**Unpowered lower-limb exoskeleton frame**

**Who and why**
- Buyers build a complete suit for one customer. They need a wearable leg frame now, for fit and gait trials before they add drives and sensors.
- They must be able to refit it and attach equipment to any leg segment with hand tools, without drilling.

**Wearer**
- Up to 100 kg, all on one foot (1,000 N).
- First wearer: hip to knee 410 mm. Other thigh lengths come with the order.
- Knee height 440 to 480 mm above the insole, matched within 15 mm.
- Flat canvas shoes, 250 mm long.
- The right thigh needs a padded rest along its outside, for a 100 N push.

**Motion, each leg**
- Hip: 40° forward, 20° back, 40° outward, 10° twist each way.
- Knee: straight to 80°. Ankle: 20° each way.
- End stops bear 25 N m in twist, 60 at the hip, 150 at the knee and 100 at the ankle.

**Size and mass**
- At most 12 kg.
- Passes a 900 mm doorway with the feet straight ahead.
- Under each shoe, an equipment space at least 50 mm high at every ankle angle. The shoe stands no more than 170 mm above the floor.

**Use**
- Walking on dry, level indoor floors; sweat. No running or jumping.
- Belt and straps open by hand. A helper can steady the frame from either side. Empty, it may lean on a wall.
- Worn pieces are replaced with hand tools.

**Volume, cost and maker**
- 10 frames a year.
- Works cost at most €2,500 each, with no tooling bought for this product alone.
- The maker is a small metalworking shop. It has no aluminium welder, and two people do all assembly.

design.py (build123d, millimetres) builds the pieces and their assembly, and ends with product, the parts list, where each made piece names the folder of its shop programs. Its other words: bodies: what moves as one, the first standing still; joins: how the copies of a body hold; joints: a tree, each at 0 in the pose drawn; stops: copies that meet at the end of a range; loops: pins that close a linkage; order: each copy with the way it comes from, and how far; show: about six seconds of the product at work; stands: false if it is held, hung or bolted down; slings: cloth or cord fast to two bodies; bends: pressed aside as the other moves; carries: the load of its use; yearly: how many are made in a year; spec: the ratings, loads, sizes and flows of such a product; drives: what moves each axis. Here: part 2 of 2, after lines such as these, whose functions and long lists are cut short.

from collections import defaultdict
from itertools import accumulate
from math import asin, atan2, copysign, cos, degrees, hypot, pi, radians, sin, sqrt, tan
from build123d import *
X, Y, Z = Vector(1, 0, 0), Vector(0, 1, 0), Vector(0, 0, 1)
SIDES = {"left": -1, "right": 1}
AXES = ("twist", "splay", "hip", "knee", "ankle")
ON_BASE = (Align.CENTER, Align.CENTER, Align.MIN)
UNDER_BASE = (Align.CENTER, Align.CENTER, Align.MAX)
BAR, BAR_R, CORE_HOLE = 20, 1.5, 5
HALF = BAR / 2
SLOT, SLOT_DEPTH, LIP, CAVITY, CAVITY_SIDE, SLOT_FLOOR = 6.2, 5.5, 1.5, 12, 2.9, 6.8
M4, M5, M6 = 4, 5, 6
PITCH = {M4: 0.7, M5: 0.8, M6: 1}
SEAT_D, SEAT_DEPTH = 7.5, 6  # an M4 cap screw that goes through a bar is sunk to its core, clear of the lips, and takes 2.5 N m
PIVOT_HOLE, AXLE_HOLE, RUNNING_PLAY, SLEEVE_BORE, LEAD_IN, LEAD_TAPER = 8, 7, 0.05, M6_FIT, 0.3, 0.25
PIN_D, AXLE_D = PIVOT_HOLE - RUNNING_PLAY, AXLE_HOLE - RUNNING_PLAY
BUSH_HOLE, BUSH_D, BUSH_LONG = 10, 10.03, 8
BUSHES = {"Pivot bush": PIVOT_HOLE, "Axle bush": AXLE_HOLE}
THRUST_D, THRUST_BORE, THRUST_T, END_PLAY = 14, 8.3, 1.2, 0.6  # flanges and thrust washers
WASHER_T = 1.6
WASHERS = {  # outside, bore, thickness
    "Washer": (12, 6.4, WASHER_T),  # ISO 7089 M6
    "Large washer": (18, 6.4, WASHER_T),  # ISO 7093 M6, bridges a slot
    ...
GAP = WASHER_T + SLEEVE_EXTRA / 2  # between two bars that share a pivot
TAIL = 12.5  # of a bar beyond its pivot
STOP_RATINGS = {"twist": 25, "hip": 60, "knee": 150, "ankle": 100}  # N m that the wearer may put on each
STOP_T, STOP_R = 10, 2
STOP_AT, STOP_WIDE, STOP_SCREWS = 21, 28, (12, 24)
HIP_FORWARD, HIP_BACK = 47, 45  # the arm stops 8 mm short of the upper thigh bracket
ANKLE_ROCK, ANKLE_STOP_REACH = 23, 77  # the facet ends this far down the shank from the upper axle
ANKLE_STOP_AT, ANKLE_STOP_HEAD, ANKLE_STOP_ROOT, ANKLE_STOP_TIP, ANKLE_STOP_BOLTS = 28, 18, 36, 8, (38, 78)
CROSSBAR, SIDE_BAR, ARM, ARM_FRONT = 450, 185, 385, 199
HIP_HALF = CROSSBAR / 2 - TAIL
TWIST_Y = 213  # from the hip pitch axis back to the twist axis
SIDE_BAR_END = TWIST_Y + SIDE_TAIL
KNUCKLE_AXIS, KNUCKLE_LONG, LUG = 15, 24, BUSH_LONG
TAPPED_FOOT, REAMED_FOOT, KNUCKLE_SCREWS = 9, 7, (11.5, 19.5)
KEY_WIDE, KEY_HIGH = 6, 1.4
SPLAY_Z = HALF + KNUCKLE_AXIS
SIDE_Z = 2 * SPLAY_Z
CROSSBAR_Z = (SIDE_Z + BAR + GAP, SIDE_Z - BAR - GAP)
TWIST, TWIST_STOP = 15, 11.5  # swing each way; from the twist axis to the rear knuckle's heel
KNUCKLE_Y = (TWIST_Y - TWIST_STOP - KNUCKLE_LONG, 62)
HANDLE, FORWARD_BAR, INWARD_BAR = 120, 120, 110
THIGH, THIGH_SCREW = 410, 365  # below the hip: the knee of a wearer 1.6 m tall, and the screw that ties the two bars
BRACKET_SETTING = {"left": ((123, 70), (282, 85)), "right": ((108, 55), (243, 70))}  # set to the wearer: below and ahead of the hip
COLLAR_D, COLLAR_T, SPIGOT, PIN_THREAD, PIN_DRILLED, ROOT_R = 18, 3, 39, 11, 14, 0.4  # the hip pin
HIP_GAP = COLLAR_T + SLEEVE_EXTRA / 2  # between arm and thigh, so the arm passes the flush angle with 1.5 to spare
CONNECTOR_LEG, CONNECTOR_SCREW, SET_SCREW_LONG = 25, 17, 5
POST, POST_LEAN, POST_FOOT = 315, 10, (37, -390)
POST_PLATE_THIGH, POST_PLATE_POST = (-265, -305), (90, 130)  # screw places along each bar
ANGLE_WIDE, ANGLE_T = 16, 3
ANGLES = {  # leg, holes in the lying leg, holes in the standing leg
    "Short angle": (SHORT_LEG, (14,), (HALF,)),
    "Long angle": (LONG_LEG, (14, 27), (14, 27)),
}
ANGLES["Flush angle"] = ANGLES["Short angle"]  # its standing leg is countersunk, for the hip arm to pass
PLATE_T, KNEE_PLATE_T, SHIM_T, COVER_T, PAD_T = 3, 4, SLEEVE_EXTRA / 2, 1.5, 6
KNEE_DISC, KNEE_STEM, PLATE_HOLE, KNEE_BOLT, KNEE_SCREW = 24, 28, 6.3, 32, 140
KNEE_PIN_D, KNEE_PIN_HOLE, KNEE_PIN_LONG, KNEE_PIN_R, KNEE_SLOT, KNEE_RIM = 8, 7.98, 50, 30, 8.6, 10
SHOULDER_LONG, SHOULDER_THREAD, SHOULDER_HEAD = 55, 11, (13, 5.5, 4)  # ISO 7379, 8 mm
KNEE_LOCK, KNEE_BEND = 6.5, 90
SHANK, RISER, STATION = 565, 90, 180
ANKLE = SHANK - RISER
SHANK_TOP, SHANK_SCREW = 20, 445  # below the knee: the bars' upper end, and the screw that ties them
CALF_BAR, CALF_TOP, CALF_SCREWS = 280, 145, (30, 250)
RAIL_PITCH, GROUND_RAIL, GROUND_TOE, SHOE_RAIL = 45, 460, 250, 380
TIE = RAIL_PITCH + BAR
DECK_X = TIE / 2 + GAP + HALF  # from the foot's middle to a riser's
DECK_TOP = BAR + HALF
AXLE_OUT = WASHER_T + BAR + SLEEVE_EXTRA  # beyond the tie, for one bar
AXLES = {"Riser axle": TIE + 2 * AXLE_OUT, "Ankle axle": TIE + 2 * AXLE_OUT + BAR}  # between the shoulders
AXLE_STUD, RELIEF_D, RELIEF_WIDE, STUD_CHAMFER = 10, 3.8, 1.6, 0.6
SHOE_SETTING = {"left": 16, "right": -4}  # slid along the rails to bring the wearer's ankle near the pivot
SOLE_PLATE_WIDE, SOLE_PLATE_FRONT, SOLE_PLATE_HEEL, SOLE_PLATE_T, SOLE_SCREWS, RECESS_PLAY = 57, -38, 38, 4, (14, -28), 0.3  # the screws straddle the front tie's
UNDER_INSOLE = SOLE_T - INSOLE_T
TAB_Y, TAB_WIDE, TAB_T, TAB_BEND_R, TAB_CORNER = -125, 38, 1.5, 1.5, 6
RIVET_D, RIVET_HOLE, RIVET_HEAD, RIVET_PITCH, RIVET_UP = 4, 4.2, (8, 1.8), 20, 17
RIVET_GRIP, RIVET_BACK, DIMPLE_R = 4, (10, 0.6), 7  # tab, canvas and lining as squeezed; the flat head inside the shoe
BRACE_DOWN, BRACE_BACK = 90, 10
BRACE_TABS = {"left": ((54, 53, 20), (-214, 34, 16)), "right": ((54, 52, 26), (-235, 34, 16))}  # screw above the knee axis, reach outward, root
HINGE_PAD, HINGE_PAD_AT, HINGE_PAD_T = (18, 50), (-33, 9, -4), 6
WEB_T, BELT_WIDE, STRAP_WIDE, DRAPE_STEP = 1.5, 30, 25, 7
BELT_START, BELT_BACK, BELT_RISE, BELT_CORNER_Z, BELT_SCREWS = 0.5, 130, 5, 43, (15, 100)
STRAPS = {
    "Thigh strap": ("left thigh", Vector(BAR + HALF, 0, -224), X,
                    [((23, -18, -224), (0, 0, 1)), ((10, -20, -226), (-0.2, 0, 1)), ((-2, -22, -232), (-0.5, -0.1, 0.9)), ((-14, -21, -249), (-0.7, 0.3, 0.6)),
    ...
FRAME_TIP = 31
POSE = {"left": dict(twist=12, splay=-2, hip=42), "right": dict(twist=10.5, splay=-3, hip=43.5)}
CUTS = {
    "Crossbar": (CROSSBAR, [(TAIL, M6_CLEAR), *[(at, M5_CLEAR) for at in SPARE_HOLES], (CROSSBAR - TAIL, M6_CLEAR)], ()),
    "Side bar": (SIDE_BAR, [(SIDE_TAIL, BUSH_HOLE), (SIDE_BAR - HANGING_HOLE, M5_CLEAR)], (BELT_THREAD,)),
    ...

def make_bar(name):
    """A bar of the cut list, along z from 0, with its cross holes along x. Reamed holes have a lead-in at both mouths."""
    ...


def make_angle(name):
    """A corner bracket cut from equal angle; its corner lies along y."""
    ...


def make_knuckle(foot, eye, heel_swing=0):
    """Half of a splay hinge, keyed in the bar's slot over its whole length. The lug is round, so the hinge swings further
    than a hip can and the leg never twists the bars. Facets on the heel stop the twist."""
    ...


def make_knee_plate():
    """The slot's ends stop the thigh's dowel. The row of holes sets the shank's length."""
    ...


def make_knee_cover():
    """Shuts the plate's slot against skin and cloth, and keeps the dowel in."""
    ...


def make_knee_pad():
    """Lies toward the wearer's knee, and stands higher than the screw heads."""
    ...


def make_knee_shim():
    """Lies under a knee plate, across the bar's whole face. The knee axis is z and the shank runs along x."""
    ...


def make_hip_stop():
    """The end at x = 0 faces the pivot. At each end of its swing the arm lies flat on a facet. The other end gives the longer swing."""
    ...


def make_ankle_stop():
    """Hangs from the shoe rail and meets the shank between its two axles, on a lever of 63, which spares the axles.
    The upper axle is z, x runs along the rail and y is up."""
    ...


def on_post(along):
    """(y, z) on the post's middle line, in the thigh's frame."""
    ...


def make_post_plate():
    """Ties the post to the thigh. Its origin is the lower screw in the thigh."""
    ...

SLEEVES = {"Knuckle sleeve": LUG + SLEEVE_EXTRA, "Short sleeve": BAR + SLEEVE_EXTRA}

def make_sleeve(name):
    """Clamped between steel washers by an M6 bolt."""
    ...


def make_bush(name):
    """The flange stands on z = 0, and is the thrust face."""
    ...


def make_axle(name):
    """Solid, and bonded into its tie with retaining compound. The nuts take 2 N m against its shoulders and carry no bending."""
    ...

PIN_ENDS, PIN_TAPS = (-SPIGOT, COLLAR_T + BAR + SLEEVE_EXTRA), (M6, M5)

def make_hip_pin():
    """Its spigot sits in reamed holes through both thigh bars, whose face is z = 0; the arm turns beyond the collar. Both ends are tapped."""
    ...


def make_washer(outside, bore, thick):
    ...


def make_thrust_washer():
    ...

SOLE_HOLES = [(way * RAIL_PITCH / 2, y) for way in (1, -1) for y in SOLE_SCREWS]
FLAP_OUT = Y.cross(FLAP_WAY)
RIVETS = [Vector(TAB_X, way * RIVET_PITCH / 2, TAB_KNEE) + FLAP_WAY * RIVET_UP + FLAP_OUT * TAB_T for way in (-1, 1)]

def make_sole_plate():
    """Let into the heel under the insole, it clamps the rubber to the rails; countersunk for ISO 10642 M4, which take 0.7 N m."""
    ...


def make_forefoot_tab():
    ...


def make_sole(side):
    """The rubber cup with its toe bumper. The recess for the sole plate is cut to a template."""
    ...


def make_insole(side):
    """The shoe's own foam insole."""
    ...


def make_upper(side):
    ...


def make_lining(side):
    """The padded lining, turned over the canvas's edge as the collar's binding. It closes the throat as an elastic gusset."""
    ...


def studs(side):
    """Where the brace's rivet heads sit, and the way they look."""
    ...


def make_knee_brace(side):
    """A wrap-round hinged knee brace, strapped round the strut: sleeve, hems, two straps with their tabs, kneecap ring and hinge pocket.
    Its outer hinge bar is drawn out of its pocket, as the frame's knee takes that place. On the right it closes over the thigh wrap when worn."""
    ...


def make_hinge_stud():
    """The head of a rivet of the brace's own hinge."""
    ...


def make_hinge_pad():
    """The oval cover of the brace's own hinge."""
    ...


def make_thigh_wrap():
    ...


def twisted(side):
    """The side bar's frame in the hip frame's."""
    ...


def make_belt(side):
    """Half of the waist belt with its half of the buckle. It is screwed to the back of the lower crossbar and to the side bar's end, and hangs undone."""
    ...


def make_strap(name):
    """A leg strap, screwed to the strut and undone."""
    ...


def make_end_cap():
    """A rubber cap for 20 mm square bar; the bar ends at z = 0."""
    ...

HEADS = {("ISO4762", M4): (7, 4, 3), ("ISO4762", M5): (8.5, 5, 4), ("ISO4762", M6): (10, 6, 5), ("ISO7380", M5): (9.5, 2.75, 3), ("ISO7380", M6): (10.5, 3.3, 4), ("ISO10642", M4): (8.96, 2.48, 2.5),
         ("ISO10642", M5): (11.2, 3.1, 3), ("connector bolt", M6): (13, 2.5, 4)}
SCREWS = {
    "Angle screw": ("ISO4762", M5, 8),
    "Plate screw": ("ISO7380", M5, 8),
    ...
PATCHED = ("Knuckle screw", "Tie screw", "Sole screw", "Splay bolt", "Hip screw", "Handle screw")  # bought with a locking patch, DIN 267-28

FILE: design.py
def make_screw(name):
    standard, d, length = SCREWS[name]
    head, high, key = HEADS[standard, d]
    top = 0 if standard == "ISO10642" else high
    with BuildPart() as screw:
        with BuildSketch(Plane.XZ):
            with BuildLine():
                shank = Polyline((0, top), (0, -length), (d / 2 - 0.6, -length), (d / 2, 0.6 - length), (d / 2, top - high), (head / 2, 0))
                if standard in ("ISO4762", "connector bolt"):
                    Polyline(shank @ 1, (head / 2, high - 0.5), (head / 2 - 0.5, high), shank @ 0)
                elif standard == "ISO7380":
                    rim = Line(shank @ 1, (head / 2, 0.4))
                    dome = RadiusArc(rim @ 1, (0.65 * key, high), -0.6 * head)
                    Line(dome @ 1, shank @ 0)
                else:
                    Line(shank @ 1, shank @ 0)
            make_face()
        revolve(axis=Axis.Z)
        with BuildSketch(Plane.XY.offset(top)):
            RegularPolygon(key / 2, 6, major_radius=False)
        extrude(amount=-0.55 * high, mode=Mode.SUBTRACT)
    return screw.part


def make_shoulder_screw():
    """ISO 7379, the knee's axle."""
    head, high, key = SHOULDER_HEAD
    with BuildPart() as screw:
        Cylinder(head / 2, high, align=ON_BASE)
        Cylinder(PIN_D / 2, SHOULDER_LONG, align=UNDER_BASE)
        Cylinder(M6 / 2, SHOULDER_LONG + SHOULDER_THREAD, align=UNDER_BASE)
        ends = screw.edges().filter_by(GeomType.CIRCLE).sort_by(Axis.Z)
        chamfer([ends[0], ends[-1]], STUD_CHAMFER)
        with BuildSketch(Plane.XY.offset(high)):
            RegularPolygon(key / 2, 6, major_radius=False)
        extrude(amount=-0.55 * high, mode=Mode.SUBTRACT)
    return screw.part


LOCKNUTS = {M5: (8, 4.7, 1.5), M6: (10, 5.2, 1.8)}  # across flats, height of the hexagon and of the collar


def make_locknut(d):
    """ISO 7040."""
    flats, high, collar = LOCKNUTS[d]
    with BuildPart() as nut:
        with BuildSketch():
            RegularPolygon(flats / 2, 6, major_radius=False)
        extrude(amount=high)
        with Locations((0, 0, high)):
            Cone(0.47 * flats, 0.4 * flats, collar, align=ON_BASE)
        Hole(d / 2)
    return nut.part


NUT_LONG, NUT_NECK, NUT_TOP, NUT_BOTTOM, BALL_R, BALL_AT = 10, 5.9, -0.3, -4.9, 1, 3.8


def nut_section():
    """The T that slides in the slot, with the bar's face at y = 0."""
    flank = [(3.6, NUT_BOTTOM), (5.5, -3), (5.5, -LIP), (NUT_NECK / 2, -LIP), (NUT_NECK / 2, NUT_TOP)]
    with BuildSketch() as section:
        Polygon(*flank, *[(-x, y) for x, y in reversed(flank)], align=None)
    return section.sketch


def make_slot_nut(d):
    """A nut for slot 6, whose sprung ball keeps it where it is put. The bar's face is z = 0 and the slot runs along x."""
    section = Plane.YZ * nut_section()
    with BuildPart() as nut:
        extrude(section, NUT_LONG / 2, both=True)
        with Locations((BALL_AT, 0, -SLOT_DEPTH)):
            Cone(BALL_R / 2, BALL_R, SLOT_DEPTH + NUT_BOTTOM, align=ON_BASE)  # the ball's cap
        Hole(d / 2)
    return nut.part


def make_corner_connector():
    """An inside corner connector for slot 6. It lies hidden in the slots of two bars, whose faces are z = 0 and x = 0."""
    section = nut_section()
    with BuildPart() as connector:
        extrude(Plane.YZ.offset(NUT_BOTTOM) * section, CONNECTOR_LEG - NUT_BOTTOM, dir=X)
        extrude(Plane((0, 0, 0), x_dir=-Y, z_dir=Z) * section, CONNECTOR_LEG, dir=Z)
        with Locations((NUT_BOTTOM, 0)):
            Box(NUT_TOP - NUT_BOTTOM, NUT_NECK, LIP, align=(Align.MIN, Align.CENTER, Align.MAX))
        with Locations((CONNECTOR_SCREW, 0), Plane((0, 0, CONNECTOR_SCREW), z_dir=X)):
            Hole(M5 / 2, SLOT_DEPTH)
    return connector.part


def make_set_screw():
    """ISO 4026 M5."""
    with BuildPart() as screw:
        Cylinder(M5 / 2, SET_SCREW_LONG, align=UNDER_BASE)
        chamfer(screw.edges().sort_by(Axis.Z)[0], 0.6)
        with BuildSketch():
            RegularPolygon(M5 / 4, 6, major_radius=False)
        extrude(amount=-2, mode=Mode.SUBTRACT)
    return screw.part


def make_dowel():
    """ISO 8734, hardened."""
    with BuildPart() as dowel:
        Cylinder(KNEE_PIN_D / 2, KNEE_PIN_LONG, align=ON_BASE)
        chamfer(dowel.edges().filter_by(GeomType.CIRCLE), LEAD_IN)
    return dowel.part


def make_rivet():
    """A two-part cap rivet for cloth and leather. Its wide flat back sinks into the lining."""
    across, high = RIVET_HEAD
    with BuildPart() as rivet:
        with BuildSketch(Plane.XZ):
            with BuildLine():
                TangentArc((0, high), (across / 2, 0), tangent=(1, 0))
                Polyline((across / 2, 0), (RIVET_D / 2, 0), (RIVET_D / 2, -RIVET_GRIP), (0, -RIVET_GRIP), (0, high))
            make_face()
        revolve(axis=Axis.Z)
        with Locations((0, 0, -RIVET_GRIP)):
            Cylinder(RIVET_BACK[0] / 2, RIVET_BACK[1], align=UNDER_BASE)
    return rivet.part


# ---------------------------------------------------------------- putting it together

places, bodies = defaultdict(list), defaultdict(list, {"left ground deck": []})
order, joins, joints, stops, loops, slings, bends = [], [], [], [], [], [], []


class Link:
    """A moving body with its frame. Copies are placed in that frame, x mirrored on the left, and each adds its step to the order."""

    def __init__(self, name, frame, s=1, steps=None):
        self.name, self.frame, self.s, self.steps, self.slots = name, frame, s, [] if steps is None else steps, {}

    def point(self, at):
        x, y, z = Vector(at)
        return (self.frame * Pos(self.s * x, y, z)).position

    def way(self, way):
        return self.point(way) - self.frame.position

    def place(self, piece, at, z, x=None):
        x = x or (Y if abs(z.Y) < 0.9 else Z)
        places[piece].append(Plane(self.point(at), x_dir=self.way(x), z_dir=self.way(z)).location)
        bodies[self.name].append(copy := f"{piece}-{len(places[piece])}")
        return copy

    def put(self, piece, at, z, x=None, come=None, travel=40):
        copy = self.place(piece, at, z, x)
        self.steps.append({"put": [copy], "from": self.way(come or z), "travel": travel})
        return copy

    def wind(self, piece):
        """Cloth, drawn in this link's frame. Braces and wrap are wound on; straps and belt are only laid on and screwed"""
        copy = self.place(piece, (0, 0, 0), Z, X * self.s)
        self.steps.append({"put": [copy], "in_place": "wound"})
        return copy

    def fit(self, steps, come, travel=120, group=None):
        """What has been built aside goes on as a group, and further steps follow it there."""
        group = group or self.name
        steps += [{"group": group, "steps": self.steps}, {"put": ["@" + group], "from": self.way(come), "travel": travel}]
        self.steps = steps
        return steps[-2]

    def aside(self, steps=None):
        """The same body, for what is built apart from it first."""
        return Link(self.name, self.frame, self.s, steps)

    def bar(self, piece, at, along, holes=X, come=None):
        copy = self.put(piece, at, along, holes, come, 90)
        self.feed(copy, along, CUTS[piece][0])
        return copy

    def feed(self, bar, along, length):
        """The step in which the bar's next nuts slide in."""
        self.slots[bar] = along, {"put": [], "from": self.way(along), "travel": length}
        self.steps.append(self.slots[bar][1])

    def nut(self, bar, at, out, piece="Slot nut"):
        along, step = self.slots[bar]
        step["put"].append(self.place(piece, at, out, along))

    def screw(self, bar, at, out, through, piece):
        """A screw into a slot nut; at lies on the bar's face."""
        self.nut(bar, at, out, {"Sole screw": "Sole nut", "Tie screw": "Tie nut"}.get(piece, "Slot nut"))
        return self.put(piece, Vector(at) + out * through, out)

    def tie_screw(self, bar, at, out):
        """A sunk screw through the bar that lies on this one."""
        self.screw(bar, at, out, BAR - SEAT_DEPTH, "Tie screw")

    def cloth_screw(self, bar, at, out):
        self.put("Wide washer", Vector(at) + out * WEB_T, out)
        self.screw(bar, at, out, WEB_T + WASHERS["Wide washer"][2], "Plate screw")

    def angle(self, piece, corner, lies_on, z, stands_on, x, screws=("Angle screw", "Angle screw")):
        """An angle in the corner of two bars, whose faces look along z and x."""
        _, lying, standing = ANGLES[piece]
        self.put(piece, corner, z, x, x + z, 20)
        for at in standing:
            self.screw(stands_on, Vector(corner) + z * at, x, ANGLE_T, screws[1])
        for at in lying:
            self.screw(lies_on, Vector(corner) + x * at, z, ANGLE_T, screws[0])

    def flat(self, piece, at, out, thick, z, x):
        """A flat piece on the face that looks along out; z, its own axis, says which side is up."""
        return self.put(piece, Vector(at) + (out - z) * (thick / 2), z, x, out)

    def bush(self, piece, bar, at, out):
        """at lies on the bar's face."""
        joins.append([self.put(piece, Vector(at) + out * THRUST_T, -out, come=out), bar, "press"])

    def fasten(self, at, out, washer, fastener):
        """A washer, and the nut or screw that bears on it."""
        self.put(washer, at, out)
        self.put(fastener, Vector(at) + out * WASHERS[washer][2], out, travel=SCREWS[fastener][2] + HALF if fastener in SCREWS else BAR)


def frames(side, hip):
    """The frames of one side's links, from the hip frame's. The decks lie level."""
    s, pose = SIDES[side], POSE[side]
    side_bar = hip * twisted(side)
    arm = side_bar * Pos(0, 0, SPLAY_Z) * Rot(0, -s * pose["splay"], 0) * Pos(0, 0, -SPLAY_Z)
    thigh = arm * Pos(s * (BAR + HIP_GAP), 0, 0) * Rot(-pose["hip"], 0, 0)
    shank = thigh * Pos(0, 0, -THIGH) * Rot(-KNEE_LOCK, 0, 0)
    lean = degrees(atan2(-Link("", shank).way(Y).Z, Link("", shank).way(Z).Z))
    shoe, ground = (shank * Pos(-s * DECK_X, 0, -down) * Rot(lean, 0, 0) for down in (ANKLE, SHANK))
    return {"side bar": side_bar, "arm": arm, "thigh": thigh, "shank": shank, "shoe deck": shoe, "ground deck": ground}, lean


def hip_frame():
    """The hip frame's place when the inner edge of each foot is on the floor."""
    feet = lambda hip: [Link("", frames(side, hip)[0]["ground deck"], s).point((BAR_R - TIE / 2, 0, BAR_R - DECK_TOP)) for side, s in SIDES.items()]
    left, right = feet(Rot(FRAME_TIP, 0, 0))
    hip = Rot(0, degrees(atan2(right.Z - left.Z, right.X - left.X)), 0) * Rot(FRAME_TIP, 0, 0)
    return Pos(0, 0, BAR_R - min(foot.Z for foot in feet(hip))) * hip


def splay_end():
    """The swing at which the arm's rounded edge meets the lug's flank, far beyond a hip's 45 degrees."""
    across, along = HALF - BAR_R, KNUCKLE_AXIS + BAR_R
    return 180 - degrees(atan2(across, along) + asin((HALF + BAR_R) / hypot(across, along)))


def hinge(name, on, moves, at, axis, now=0, ends=(), **more):
    """A pivot at `at` in the frame of the link that moves; ends: the two stops, as (angle, copy, copy)."""
    joint = {"name": name, "type": "hinge", "on": on.name, "moves": moves.name, "at": moves.point(at), "axis": moves.way(axis) * moves.s, **more}
    if ends:
        joint["range"] = [round(end[0] - now, 2) for end in ends]
        joint |= {"holds_by": "load", "lifted": True}
        if moves.s < 0:
            joint |= {"on": moves.name, "moves": on.name, "axis": -joint["axis"]}
        stops.extend({"joint": name, "at": limit, "between": list(end[1:])} for limit, end in zip(joint["range"], ends))
    joints.insert(0 if ends and moves.s < 0 else len(joints), joint)


def build_hip_side(side_bar, arm):
    """Side bar and arm. Each splay hinge is put together first, and then screwed on from the bars' far faces, so that it finds its line."""
    copies = {"side bar": side_bar.bar("Side bar", (0, SIDE_BAR_END, SIDE_Z), -Y, Z), "arm": arm.bar("Hip arm", (0, ARM - ARM_FRONT, 0), -Y, X * arm.s)}
    for way in (-1, 1):
        side_bar.bush("Pivot bush", copies["side bar"], (0, TWIST_Y, SIDE_Z + way * HALF), Z * way)
        arm.bush("Pivot bush", copies["arm"], X * way * HALF, X * way)
    halves = {}
    for y in reversed(KNUCKLE_Y):
        fixed, eye = side_bar.aside(), Vector(0, y, SPLAY_Z)
        moving = arm.aside(fixed.steps)
        halves[y] = [moving.put("Reamed knuckle", (0, y - GAP, HALF), Z, -Y)]
        moving.bush("Pivot bush", halves[y][0], eye - Y * GAP, Y)
        fixed.put("Knuckle sleeve", eye - Y * WASHER_T, -Y, come=Y)
        fixed.put("Large washer", eye, -Y, come=Y)
        copies["knuckle"] = fixed.put("Tapped knuckle", (0, y, SIDE_Z - HALF), -Z, Y, Y)
        end = eye - Y * (WASHER_T + SLEEVES["Knuckle sleeve"])
        fixed.put("Thrust washer", end + Y * THRUST_T, -Y)
        fixed.fasten(end, -Y, "Washer", "Splay bolt")
        fixed.fit(side_bar.steps, -Z, group=copies["knuckle"].lower())
        for at in KNUCKLE_SCREWS:
            side_bar.put("Knuckle screw", (0, y + at, SIDE_Z + HALF - SEAT_DEPTH), Z)
    joins.append([arm.put("End cap", (0, -ARM_FRONT, 0), -Y), copies["arm"], "press"])
    arm.fit(side_bar.steps, -Z)
    for y in KNUCKLE_Y:
        halves[y] += [arm.put("Knuckle screw", (0, y - GAP - at, SEAT_DEPTH - HALF), -Z) for at in KNUCKLE_SCREWS]
    return copies | {"front knuckle": halves[KNUCKLE_Y[1]]}


def build_thigh(side, thigh):
    inner = thigh.bar("Thigh bar", (0, 0, TAIL), -Z, -X)
    outer = thigh.bar("Thigh bar", (BAR, 0, TAIL), -Z, come=X)
    thigh.tie_screw(outer, (HALF, 0, -THIGH_SCREW), -X)
    dowel = thigh.put("Knee dowel", (HALF - KNEE_PIN_LONG / 2, 0, KNEE_PIN_R - THIGH), X, travel=70)  # pressed in down to a gauge block
    for bar, face, out in ((inner, -HALF, -X), (outer, BAR + HALF, X)):
        joins.append([dowel, bar, "press"])
        thigh.bush("Pivot bush", bar, (face, 0, -THIGH), out)
    stop = thigh.flat("Hip stop", (-HALF, 0, -STOP_AT), -X, STOP_T, -X * thigh.s, -Z)
    for at in STOP_SCREWS:
        thigh.screw(inner, (-HALF, 0, -STOP_AT - at), -X, STOP_T, "Stop screw")
    copies = {"stop": stop, "dowel": dowel, "inner": inner, "outer": outer}
    for down, ahead in BRACKET_SETTING[side]:
        forward = thigh.bar("Forward bar", (0, -HALF, -down), -Y)
        thigh.angle("Long angle", (0, -HALF, HALF - down), forward, Z, inner, -Y)
        thigh.angle("Short angle", (0, -HALF, -HALF - down), forward, -Z, inner, -Y)
        # The inward bar slides on with its core screw's head in the slot; the angle keeps it from turning
        aside = thigh.aside()
        inward = aside.put("Inward bar", (-HALF, -ahead, -down), -X, Y)
        aside.put("Core screw", (LIP - HALF, -ahead, -down), X)
        aside.fit(thigh.steps, -Y, FORWARD_BAR, inward.lower())
        thigh.feed(forward, -Y, FORWARD_BAR)
        thigh.feed(inward, -X, INWARD_BAR)
        thigh.angle("Flush angle", (-HALF, -ahead - HALF, -down), inward, -Y, forward, -X, ("Plate screw", "Flush screw"))
        copies = {"inward bar": inward} | copies
    # One long screw, at 5 N m, draws the handle and both bars against the hip pin's collar; the corner connector keeps the handle from turning
    thigh.put("Corner connector", (BAR + HALF, 0, -HALF), X, -Z, Z, 60)
    thigh.put("Hip pin", (-HALF, 0, 0), -X, travel=60)
    thigh.put("Handle", (BAR + HALF, 0, 0), X)
    thigh.put("Handle screw", (BAR + HALF + HANDLE, 0, 0), X, travel=HANDLE + BAR)
    for out, along in ((X, -Z), (-Z, X)):  # the connector is a key, so its set screws are only nipped
        thigh.put("Set screw", Vector(BAR + HALF, 0, -HALF) + along * CONNECTOR_SCREW + out * (SET_SCREW_LONG - SLOT_DEPTH), out)
    if side == "right":
        up = Z.rotate(Axis.X, -POST_LEAN)
        thigh.put("Post plate", (-HALF - PLATE_T, 0, POST_PLATE_THIGH[1]), X, Y, -X)
        for z in POST_PLATE_THIGH:
            thigh.screw(inner, (-HALF, 0, z), -X, PLATE_T, "Plate screw")
        copies["post"] = thigh.bar("Post", (0, *POST_FOOT), up, come=Y)
        for along in POST_PLATE_POST:
            thigh.screw(copies["post"], (-HALF, *on_post(along)), -X, PLATE_T, "Plate screw")
        joins.append([thigh.put("End cap", (0, *on_post(POST)), up, X), copies["post"], "press"])
    return copies


def build_shank(shank):
    """The knee is stacked from the inner side outward, with round heads toward the wearer. The outer plate is tightened last, on the axle."""
    inner = shank.bar("Long shank bar", (0, 0, -SHANK_TOP), -Z)
    outer = shank.bar("Short shank bar", (BAR, 0, -SHANK_TOP), -Z, come=X)
    shank.tie_screw(inner, (HALF, 0, -SHANK_SCREW), X)
    for bar, face, down, out in ((inner, -HALF, SHANK, -X), (inner, HALF, SHANK, X), (inner, -HALF, ANKLE, -X), (outer, BAR + HALF, ANKLE, X)):
        shank.bush("Axle bush", bar, (face, 0, -down), out)
    shank.bar("Calf bar", (0, BAR, -CALF_TOP), -Z, Y, Y)
    for at in CALF_SCREWS:
        shank.tie_screw(inner, (0, HALF, -CALF_TOP - at), Y)
    inside, outside, stack = -X * HALF, X * (BAR + HALF), SHIM_T + KNEE_PLATE_T

    def lay(piece, at, out, thick):
        return shank.flat(piece, at, out, thick, -X * shank.s, Y)

    def cheek(face, out):
        shank.put("Knee shim", face, out, -Z)
        plate = lay("Knee plate", face + out * SHIM_T, out, KNEE_PLATE_T)
        cover = lay("Knee cover", face + out * stack, out, COVER_T)
        joins.append([cover, plate, "glue"])
        return plate, cover

    plate, cover = cheek(inside, -X)
    joins.append([lay("Knee pad", inside - X * (stack + COVER_T), -X, PAD_T), cover, "glue"])
    shank.put("Knee bolt", inside - X * stack - Z * KNEE_BOLT, -X, travel=70)
    shank.screw(inner, inside - Z * KNEE_SCREW, -X, stack, "Knee screw")
    shank.fit(order, -X)
    head = inside - X * (stack + COVER_T)
    shank.put("Knee axle", head, -X, travel=80)
    cheek(outside, X)
    shank.fasten(head + X * SHOULDER_LONG, X, "Washer", "Locknut")
    shank.fasten(outside + X * stack - Z * KNEE_BOLT, X, "Washer", "Locknut")
    shank.screw(outer, outside - Z * KNEE_SCREW, X, stack, "Knee screw")
    return {"inner": inner, "outer": outer, "plate": plate}


def lay_rail(deck, piece, outward, rear, way):
    """way: 1 if the rails lie on the ties, -1 if under them."""
    return deck.bar(piece, (outward * RAIL_PITCH / 2, rear, way * BAR), -Y, X * deck.s, Z * way)


def build_deck(deck, first, inner_rail, axles, rear, way):
    """Adds the inner rail, and two ties with their axles, to the outer rail.
    A screw through each crossing sets the station and takes the pull on the rear tie straight; the angles only keep the deck square."""
    ties = [deck.bar("Deck tie", (-TIE / 2, y, 0), X, Y, -Z * way) for y in (0, STATION)]
    second = lay_rail(deck, inner_rail, -1, rear, way)
    for rail, x in ((first, RAIL_PITCH / 2), (second, -RAIL_PITCH / 2)):
        for tie, y, look in zip(ties, (0, STATION), (way, -way)):
            deck.tie_screw(tie, (x, y, way * HALF), Z * way)
            deck.angle("Short angle", (x, y + look * HALF, way * HALF), rail, -Z * way, tie, Y * look)
    for tie, axle, y in zip(ties, axles, (0, STATION)):
        joins.append([deck.put(axle, ((AXLES[axle] - TIE) / 2 - AXLE_OUT, y, 0), X, travel=120), tie, "glue"])
        for out in (-X, X):
            deck.put("Axle washer", out * (TIE / 2) + Y * y, out, travel=70)
    return {1: first, -1: second}


def build_shoe(side, deck, rails):
    top = Vector(0, SHOE_SETTING[side], DECK_TOP)
    shoe = [deck.place(f"{side.title()} shoe {layer}", top, Z, X * deck.s) for layer in ("sole", "upper", "lining")]
    deck.steps.append({"put": shoe, "from": deck.way(Z), "travel": 40})
    deck.put("Sole plate", top + Z * (UNDER_INSOLE - SOLE_PLATE_T), Z, X * deck.s, travel=80)
    for x, y in SOLE_HOLES:
        deck.screw(rails[copysign(1, x)], top + (x, y), Z, UNDER_INSOLE, "Sole screw")
        deck.steps[-1]["travel"] = 90
    insole = deck.place(f"{side.title()} shoe insole", top, Z, X * deck.s)
    deck.steps.append({"put": [insole], "in_place": "threaded"})  # it is curled and fed back in through the collar
    for way, rail in rails.items():
        deck.put("Forefoot tab", top + Y * TAB_Y, Z, X * way, X * way)
        deck.screw(rail, top + (way * TIE / 2, TAB_Y, -HALF), X * way, TAB_T, "Tab screw")
        for at in RIVETS:
            deck.put("Rivet", top + Vector(way * at.X, TAB_Y + at.Y, at.Z), Vector(way * FLAP_OUT.X, 0, FLAP_OUT.Z))


def build_foot(side, shoe, ground, lean):
    """Two decks on four solid axles, kept parallel by the shank and three risers. Two nuts take the foot off the shank."""
    above, below = (STATION + TAIL, 1), (GROUND_RAIL - GROUND_TOE, -1)
    outer, blocks = lay_rail(shoe, "Outer shoe rail", 1, *above), []
    for way in (-1, 1):
        blocks.append(shoe.flat("Ankle stop", (TIE / 2, 0, 0), X, STOP_T, X * way * shoe.s, Y * way))
        for at in ANKLE_STOP_BOLTS:
            shoe.put("Stop bolt", (TIE / 2 + STOP_T, way * at, BAR), X, travel=50)
            shoe.fasten((TIE / 2 - BAR, way * at, BAR), -X, "Large washer", "Locknut")
    build_shoe(side, shoe, build_deck(shoe, outer, "Inner shoe rail", ("Ankle axle", "Riser axle"), *above))
    build_deck(ground, lay_rail(ground, "Ground rail", 1, *below), "Ground rail", ("Riser axle", "Riser axle"), *below)
    up, risers = Z.rotate(Axis.X, -lean), []

    def add_riser(name, way, y):
        riser, at = Link(f"{side} {name} riser", ground.frame, ground.s), Vector(way * DECK_X, y, 0)
        bar = riser.put("Riser", at - up * TAIL, up, X)
        for eye in (at, at + up * RISER):
            for out in (-X, X):
                riser.bush("Axle bush", bar, eye + out * HALF, out)
        riser.fit(ground.steps, X * way)
        risers.append((riser, at))

    def close(deck, way, y, further=0):
        deck.fasten((way * (TIE / 2 + AXLE_OUT + further), y, 0), X * way, "Wide washer", "Axle nut")

    for name, y in (("front", 0), ("inner rear", STATION)):
        add_riser(name, -1, y)
        close(ground, -1, y)
    shoe.fit(ground.steps, X)
    for y in (0, STATION):
        close(shoe, -1, y)
    add_riser("outer rear", 1, STATION)
    for deck in (ground, shoe):
        close(deck, 1, STATION)
    ground.fit(order, -X, group=f"{side} foot")
    shoe.steps = order
    close(ground, 1, 0)
    close(shoe, 1, 0, BAR)
    return blocks, risers


def build_leg(side, links, lean, hip_side):
    arm, thigh, shank, shoe, ground = (links[name] for name in ("arm", "thigh", "shank", "shoe deck", "ground deck"))
    # Hip pitch: the thigh's pin goes into the arm's bushes
    upper = build_thigh(side, thigh)
    thigh.fit(order, X, 250)
    thigh.fasten((-HALF - PIN_ENDS[1], 0, 0), -X, "Wide washer", "Hip screw")
    hinge(f"{side} hip", arm, thigh, (0, 0, 0), -X, POSE[side]["hip"], [(end, hip_side["arm"], upper["stop"]) for end in (-HIP_BACK, HIP_FORWARD)])
    # Knee
    lower = build_shank(shank)
    hinge(f"{side} knee", thigh, shank, (0, 0, 0), X, -KNEE_LOCK, [(end, upper["dowel"], lower["plate"]) for end in (-KNEE_LOCK, KNEE_BEND)])
    # Ankle: the risers lean only as the wearer's own ankle bends, so his calf holds them as it holds him
    blocks, risers = build_foot(side, shoe, ground, lean)
    at_rest = {f"{leg} {axis}": 0 for leg in SIDES for axis in AXES if (leg, axis) != (side, "ankle")}
    hinge(f"{side} ankle", shank, ground, (DECK_X, 0, 0), X, lean, [(way * ANKLE_ROCK, lower["inner"], block) for way, block in zip((-1, 1), reversed(blocks))], after=at_rest)
    for riser, at in risers:
        hinge(riser.name, ground, riser, at, X)
    hinge(f"{side} shoe pivot", risers[0][0], shoe, risers[0][1], X)
    for link, at in ((shank, (DECK_X, 0, 0)), *risers[1:]):
        loops.append({"between": [link.name, shoe.name], "at": shoe.point(at), "axis": shoe.way(X)})
    # Brace, wrap and straps
    parked = Link(shank.name, shank.frame * Pos(0, BRACE_BACK, -BRACE_DOWN), shank.s, order)
    brace = parked.wind(f"{side.title()} knee brace")
    for link, bars, knee, (z, *_) in zip((thigh, shank), (upper, lower), (-THIGH, 0), BRACE_TABS[side]):
        link.cloth_screw(bars["outer"], (BAR, HALF, knee + z), Y)
    slings.append([brace, thigh.name, shank.name])
    parked.put("Hinge pad", HINGE_PAD_AT, -X)
    for at, out in studs(side):
        parked.put("Hinge stud", at, out)
    if side == "right":
        thigh.wind("Thigh wrap")
    for link, bars in ((thigh, upper), (shank, lower)):
        for name, (on, at, out, *_) in STRAPS.items():
            if on == link.name:
                link.wind(name)
                link.cloth_screw(bars["outer" if at.X > HALF else "inner"], at, out)
    return upper


def build():
    hip = Link("hip frame", hip_frame(), steps=order)
    hip.put("Crossbar", (-CROSSBAR / 2, TWIST_Y, CROSSBAR_Z[0]), X, Z)
    legs = {}
    # Hip twist: each side is stacked on its bolt, between the crossbars
    for side, s in SIDES.items():
        own, lean = frames(side, hip.frame)
        links = {name: Link(f"{side} {name}", frame, s) for name, frame in own.items()}
        under = Vector(s * HIP_HALF, TWIST_Y, CROSSBAR_Z[0] - HALF)
        hip.fasten(under + Z * BAR, Z, "Large washer", "Hip bolt")
        hip.put("Large washer", under, -Z, travel=70)
        hip.put("Short sleeve", under - Z * WASHER_T, -Z, travel=70)
        legs[side] = links, lean, build_hip_side(links["side bar"], links["arm"])
        links["side bar"].fit(order, -Z)
        hip.put("Large washer", under - Z * (WASHER_T + SLEEVES["Short sleeve"]), -Z)
    lower = hip.bar("Crossbar", (-CROSSBAR / 2, TWIST_Y, CROSSBAR_Z[1]), X, Z, -Z)
    for s in SIDES.values():
        hip.fasten((s * HIP_HALF, TWIST_Y, CROSSBAR_Z[1] - HALF), -Z, "Thick washer", "Locknut")
    splay = splay_end()
    for side, (links, lean, copies) in legs.items():
        heel, lug = (copies["knuckle"], lower), (copies["knuckle"], copies["arm"])
        hinge(f"{side} twist", hip, links["side bar"], (0, TWIST_Y, SIDE_Z), Z, POSE[side]["twist"], [(-TWIST, *heel), (TWIST, *heel)])
        hinge(f"{side} splay", links["side bar"], links["arm"], (0, KNUCKLE_Y[1] - GAP - LUG / 2, SPLAY_Z), -Y, POSE[side]["splay"], [(-splay, *lug), (splay, *lug)])
        copies |= build_leg(side, links, lean, copies)
    for side, (links, _, copies) in legs.items():
        side_bar, end = links["side bar"], Vector(0, SIDE_BAR_END + WEB_T, SIDE_Z)
        belt = side_bar.wind(f"{side.title()} belt")
        slings.append([belt, side_bar.name, hip.name])
        brushed = [copies["arm"], copies["inward bar"], *([copies["inner"], *copies["front knuckle"]] if side == "left" else [copies["post"]])]
        bends.extend([belt, copy] for copy in brushed)
        for x in BELT_SCREWS:
            hip.cloth_screw(lower, (side_bar.s * x, TWIST_Y + HALF, CROSSBAR_Z[1]), Y)
        side_bar.put("Washer", end, Y)
        side_bar.put("Core screw", end + Y * WASHER_T, Y)
    return {side: leg[1] for side, leg in legs.items()}


LEAN = build()


def needed(steps):
    """The order, without the nut steps of bars that take no nuts."""
    return [step | {"steps": needed(step["steps"])} if "group" in step else step for step in steps if step.get("put", True)]


def copies_of(piece, shape):
    return [place * shape for place in places[piece]]


if __name__ == "__main__":
    assembly = Compound(children=[
        *copies_of("Crossbar", make_bar("Crossbar")),  # Crossbar
        *copies_of("Side bar", make_bar("Side bar")),  # Side bar
        *copies_of("Hip arm", make_bar("Hip arm")),  # Hip arm
        *copies_of("Thigh bar", make_bar("Thigh bar")),  # Thigh bar
        *copies_of("Handle", make_bar("Handle")),  # Handle
        *copies_of("Forward bar", make_bar("Forward bar")),  # Forward bar
        *copies_of("Inward bar", make_bar("Inward bar")),  # Inward bar
        *copies_of("Post", make_bar("Post")),  # Post
        *copies_of("Long shank bar", make_bar("Long shank bar")),  # Long shank bar
        *copies_of("Short shank bar", make_bar("Short shank bar")),  # Short shank bar
        *copies_of("Calf bar", make_bar("Calf bar")),  # Calf bar
        *copies_of("Riser", make_bar("Riser")),  # Riser
        *copies_of("Deck tie", make_bar("Deck tie")),  # Deck tie
        *copies_of("Inner shoe rail", make_bar("Inner shoe rail")),  # Inner shoe rail
        *copies_of("Outer shoe rail", make_bar("Outer shoe rail")),  # Outer shoe rail
        *copies_of("Ground rail", make_bar("Ground rail")),  # Ground rail
        *copies_of("Short angle", make_angle("Short angle")),  # Short angle
        *copies_of("Long angle", make_angle("Long angle")),  # Long angle
        *copies_of("Flush angle", make_angle("Flush angle")),  # Flush angle
        *copies_of("Tapped knuckle", make_knuckle(TAPPED_FOOT, M6, TWIST)),  # Tapped knuckle
        *copies_of("Reamed knuckle", make_knuckle(REAMED_FOOT, BUSH_HOLE)),  # Reamed knuckle
        *copies_of("Knee plate", make_knee_plate()),  # Knee plate
        *copies_of("Post plate", make_post_plate()),  # Post plate
        *copies_of("Sole plate", make_sole_plate()),  # Sole plate
        *copies_of("Forefoot tab", make_forefoot_tab()),  # Forefoot tab
        *copies_of("Knee shim", make_knee_shim()),  # Knee shim
        *copies_of("Knee cover", make_knee_cover()),  # Knee cover
        *copies_of("Knee pad", make_knee_pad()),  # Knee pad
        *copies_of("Hip stop", make_hip_stop()),  # Hip stop
        *copies_of("Ankle stop", make_ankle_stop()),  # Ankle stop
        *copies_of("Thrust washer", make_thrust_washer()),  # Thrust washer
        *copies_of("Knuckle sleeve", make_sleeve("Knuckle sleeve")),  # Knuckle sleeve
        *copies_of("Short sleeve", make_sleeve("Short sleeve")),  # Short sleeve
        *copies_of("Pivot bush", make_bush("Pivot bush")),  # Pivot bush
        *copies_of("Axle bush", make_bush("Axle bush")),  # Axle bush
        *copies_of("Riser axle", make_axle("Riser axle")),  # Riser axle
        *copies_of("Ankle axle", make_axle("Ankle axle")),  # Ankle axle
        *copies_of("Hip pin", make_hip_pin()),  # Hip pin
        *copies_of("Left shoe sole", make_sole("left")),  # Left shoe sole
        *copies_of("Left shoe upper", make_upper("left")),  # Left shoe upper
        *copies_of("Left shoe lining", make_lining("left")),  # Left shoe lining
        *copies_of("Left shoe insole", make_insole("left")),  # Left shoe insole

        *copies_of("Left knee brace", make_knee_brace("left")),  # Left knee brace
        *copies_of("Right shoe sole", make_sole("right")),  # Right shoe sole
        *copies_of("Right shoe upper", make_upper("right")),  # Right shoe upper
        *copies_of("Right shoe lining", make_lining("right")),  # Right shoe lining
        *copies_of("Right shoe insole", make_insole("right")),  # Right shoe insole
        *copies_of("Right knee brace", make_knee_brace("right")),  # Right knee brace
        *copies_of("Hinge pad", make_hinge_pad()),  # Hinge pad
        *copies_of("Hinge stud", make_hinge_stud()),  # Hinge stud
        *copies_of("Calf strap", make_strap("Calf strap")),  # Calf strap
        *copies_of("Thigh strap", make_strap("Thigh strap")),  # Thigh strap
        *copies_of("Left ankle strap", make_strap("Left ankle strap")),  # Left ankle strap
        *copies_of("Right ankle strap", make_strap("Right ankle strap")),  # Right ankle strap
        *copies_of("Thigh wrap", make_thigh_wrap()),  # Thigh wrap
        *copies_of("Left belt", make_belt("left")),  # Left belt
        *copies_of("Right belt", make_belt("right")),  # Right belt
        *copies_of("End cap", make_end_cap()),  # End cap
        *copies_of("Locknut", make_locknut(M6)),  # Locknut
        *copies_of("Axle nut", make_locknut(M5)),  # Axle nut
        *copies_of("Knee axle", make_shoulder_screw()),  # Knee axle
        *copies_of("Rivet", make_rivet()),  # Rivet
        *copies_of("Knee dowel", make_dowel()),  # Knee dowel
        *copies_of("Slot nut", make_slot_nut(M5)),  # Slot nut
        *copies_of("Sole nut", make_slot_nut(M4)),  # Sole nut
        *copies_of("Tie nut", make_slot_nut(M4)),  # Tie nut
        *copies_of("Washer", make_washer(*WASHERS["Washer"])),  # Washer
        *copies_of("Large washer", make_washer(*WASHERS["Large washer"])),  # Large washer
        *copies_of("Thick washer", make_washer(*WASHERS["Thick washer"])),  # Thick washer
        *copies_of("Wide washer", make_washer(*WASHERS["Wide washer"])),  # Wide washer
        *copies_of("Axle washer", make_washer(*WASHERS["Axle washer"])),  # Axle washer
        *copies_of("Corner connector", make_corner_connector()),  # Corner connector
        *copies_of("Set screw", make_set_screw()),  # Set screw
        *copies_of("Angle screw", make_screw("Angle screw")),  # Angle screw
        *copies_of("Plate screw", make_screw("Plate screw")),  # Plate screw
        *copies_of("Flush screw", make_screw("Flush screw")),  # Flush screw
        *copies_of("Tab screw", make_screw("Tab screw")),  # Tab screw
        *copies_of("Stop screw", make_screw("Stop screw")),  # Stop screw
        *copies_of("Stop bolt", make_screw("Stop bolt")),  # Stop bolt
        *copies_of("Knuckle screw", make_screw("Knuckle screw")),  # Knuckle screw
        *copies_of("Knee screw", make_screw("Knee screw")),  # Knee screw
        *copies_of("Hip screw", make_screw("Hip screw")),  # Hip screw
        *copies_of("Handle screw", make_screw("Handle screw")),  # Handle screw
        *copies_of("Tie screw", make_screw("Tie screw")),  # Tie screw
        *copies_of("Sole screw", make_screw("Sole screw")),  # Sole screw
        *copies_of("Core screw", make_screw("Core screw")),  # Core screw
        *copies_of("Splay bolt", make_screw("Splay bolt")),  # Splay bolt
        *copies_of("Knee bolt", make_screw("Knee bolt")),  # Knee bolt
        *copies_of("Hip bolt", make_screw("Hip bolt")),  # Hip bolt
    ])


def made(name, material, finish):
    return {name: {"folder": name.lower().replace(" ", "_"), "material": material, "finish": finish}}


def soft(bought, material, finish, grams):
    return {"bought": bought, "material": material, "finish": finish, "grams": grams}


def thread(d, start, end, male=False):
    return {"male": male, "d": d, "pitch": PITCH[d], "from": start, "to": end}


def steel(bought, grams, finish="zinc steel", **more):
    return {"bought": bought, "material": "steel", "finish": finish, "grams": grams, **more}


def slot_nut(d):
    return steel(f"T-slot nut M{d} with ball detent, slot 6", 2.4, threads=[thread(d, Z * NUT_TOP, Z * NUT_BOTTOM)])


pieces = {}
for name in CUTS:
    pieces |= made(name, "aluminium 6063-T6", "anodised aluminium")  # the profile comes anodised, and its cut ends stay bare
for name in (*ANGLES, "Tapped knuckle", "Reamed knuckle", "Knee shim", "Knee cover", "Post plate", "Sole plate", "Hip stop", "Ankle stop"):
    pieces |= made(name, "aluminium 6061-T6", "aluminium")
for name in (*SLEEVES, *AXLES, "Hip pin"):
    pieces |= made(name, "alloy steel 42CrMo4", "nickel")  # the bar comes quenched and tempered, and yields at 900 MPa
for name in BUSHES:
    pieces |= made(name, "phosphor bronze", "bronze")
pieces |= made("Knee plate", "steel S355", "zinc steel")  # a loaded leg rests on its stop
pieces |= made("Thrust washer", "acetal (POM)", "white plastic")
pieces |= made("Forefoot tab", "aluminium 5052-H32", "black paint") | made("Knee pad", "foam", "#161616 fabric")
for name, (length, _, depths) in CUTS.items():
    if depths:
        pieces[name]["threads"] = [thread(M6, Z * end, Z * abs(end - deep)) for end, deep in zip((0, length), depths)]
for name, foot in (("Tapped knuckle", TAPPED_FOOT), ("Reamed knuckle", REAMED_FOOT)):
    pieces[name]["threads"] = [thread(M4, [at, 0, -KEY_HIGH], [at, 0, foot]) for at in KNUCKLE_SCREWS]
pieces["Tapped knuckle"]["threads"].append(thread(M6, [0, 0, KNUCKLE_AXIS], [LUG, 0, KNUCKLE_AXIS]))
pieces["Hip pin"]["threads"] = [thread(d, Z * end, Z * (end - copysign(PIN_THREAD, end))) for end, d in zip(PIN_ENDS, PIN_TAPS)]
for name, length in AXLES.items():
    pieces[name]["threads"] = [thread(M5, out * (length / 2 + RELIEF_WIDE), out * (length / 2 + AXLE_STUD), male=True) for out in (-Z, Z)]
BRACE = "wrap-round hinged knee brace"
for side in SIDES:
    shoe = f"canvas slip-on shoe, {side} side"  # shoes, braces and webbing are bought whole; their holes and tabs are added by hand
    pieces |= {
        f"{side.title()} shoe sole": soft(shoe, "rubber", "#ecebe6 rubber", 190),
        f"{side.title()} shoe insole": soft(shoe, "foam", "#f1f0ea fabric", 12),
        f"{side.title()} shoe upper": soft(shoe, "fabric", "#3f378c fabric", 40),
        f"{side.title()} shoe lining": soft(shoe, "fabric", "#f1f0ea fabric", 25),
        f"{side.title()} knee brace": soft(BRACE, "fabric", "#161616 fabric", 240),
        f"{side.title()} belt": soft(f"webbing belt 30 mm with adjustable side-release buckle, {side} half", "fabric", "#18171b fabric", 30) | {"flexible": True},
    }
pieces |= {name: soft(f"webbing {name.lower()} 25 mm, hook and loop", "fabric", "#2b86dc fabric", 10) | {"flexible": True} for name in STRAPS}
pieces |= {
    "Hinge pad": soft(BRACE, "TPE", "#585a60 plastic", 18),
    "Hinge stud": soft(BRACE, "steel", "nickel", 0.4),
    "Thigh wrap": soft("neoprene thigh wrap, hook and loop", "fabric", "#111113 fabric", 130),
    "End cap": soft("rubber end cap for 20 mm square bar", "rubber", "#46363a rubber", 7),
    "Slot nut": slot_nut(M5),
    "Sole nut": slot_nut(M4),
    "Tie nut": slot_nut(M4),
    "Wide washer": steel("thick washer DIN 7349 M5", 2.4),
    "Thick washer": steel("thick washer DIN 7349 M6", 4.6),
    "Large washer": steel("large washer ISO 7093 M6, 300 HV", 2.8),
    "Axle washer": steel("washer DIN 125 M7", 1.4),
    "Corner connector": steel("inside corner connector M5, slot 6", 15, threads=[
        thread(M5, along * CONNECTOR_SCREW + out * NUT_TOP, along * CONNECTOR_SCREW + out * NUT_BOTTOM) for along, out in ((X, Z), (Z, X))]),
    "Set screw": {"bought": f"ISO4026 M5x{SET_SCREW_LONG}"},
    "Washer": {"bought": "ISO7089 M6"},
    "Locknut": {"bought": "ISO7040 M6"},
    "Axle nut": {"bought": "ISO7040 M5"},
    "Knee axle": steel(f"shoulder screw ISO 7379 {PIVOT_HOLE} x {SHOULDER_LONG}, class 12.9", 29, "blackened steel",
                       threads=[thread(M6, -Z * SHOULDER_LONG, -Z * (SHOULDER_LONG + SHOULDER_THREAD), male=True)]),
    "Knee dowel": steel(f"hardened dowel pin ISO 8734 {KNEE_PIN_D} x {KNEE_PIN_LONG}", 20, "steel"),
    "Rivet": steel(f"two-part cap rivet {RIVET_D} x {RIVET_GRIP} with flat back", 0.8, "nickel", set=True),
}
pieces |= {name: {"bought": f"{standard} M{d}x{length}" + " with locking patch" * (name in PATCHED), "finish": "zinc steel"} for name, (standard, d, length) in SCREWS.items()}
pieces["Hip bolt"] |= {"material": "steel", "grams": 19, "threads": [thread(M6, -Z * 2 * BAR, -Z * SCREWS["Hip bolt"][2], male=True)]}

# The wearer at work. Twist, splay, hip, knee and ankle of the left and the right leg, counted from upright; seconds
GAIT = [
    ((6, 4.5, 21, -4, 10), (5, 2, 23, -4, 10), 0.5),
    ((0, 5, 0, 0, 0), (0, 5, 0, 0, 0), 0.6),  # stands upright
    ((-2, 6, 6, 0, 6), (2, 4, 15, 42, -20), 0.7),  # lifts the right heel
    ((0, 5, 3, 5, -2), (0, 4, 38, 72, -20), 0.7),  # swings the leg through
    ((2, 5, -5, 5, -10), (-2, 4, 38, 28, 0), 0.4),  # reaches out
    ((4, 4.5, -16, 0, -16), (-4, 4, 20, 5, 14), 0.5),  # sets the foot down
    ((0, 6, 0, 0, 0), (13, 24, 25, 40, -12), 0.8),  # steps aside
    ((0, 5.2, 40, 50, -20), (0, 5, 40, 50, -20), 0.9),  # crouches
    ((0, 5, 0, 0, 0), (0, 5, 0, 0, 0), 0.9),
]


def stance(side, angles):
    drawn = POSE[side] | {"knee": -KNEE_LOCK, "ankle": LEAN[side]}
    return {f"{side} {axis}": round(angle - drawn[axis], 1) for axis, angle in zip(AXES, angles)}


product = {
    "name": "Lower-limb exoskeleton frame",
    "yearly": 10,
    "pieces": pieces,
    "bodies": dict(bodies),
    "joins": joins,
    "joints": joints,
    "stops": stops,
    "loops": loops,
    "slings": slings,
    "bends": bends,
    "drives": [],  # unpowered: the wearer moves every axis
    "order": needed(order),
    "show": [{"move": stance("left", left) | stance("right", right), "seconds": seconds} for left, right, seconds in GAIT],
    "carries": [{"on": ["Left shoe sole-1"], "newtons": 1000}],  # a wearer of 100 kg on one foot
    "stands": False,  # it is worn; empty, it leans on a wall
    "spec": {"grams": 10700,
             "loads": [{"joint": f"right {axis}", "newton_metres": torque} for axis, torque in STOP_RATINGS.items()]},
}
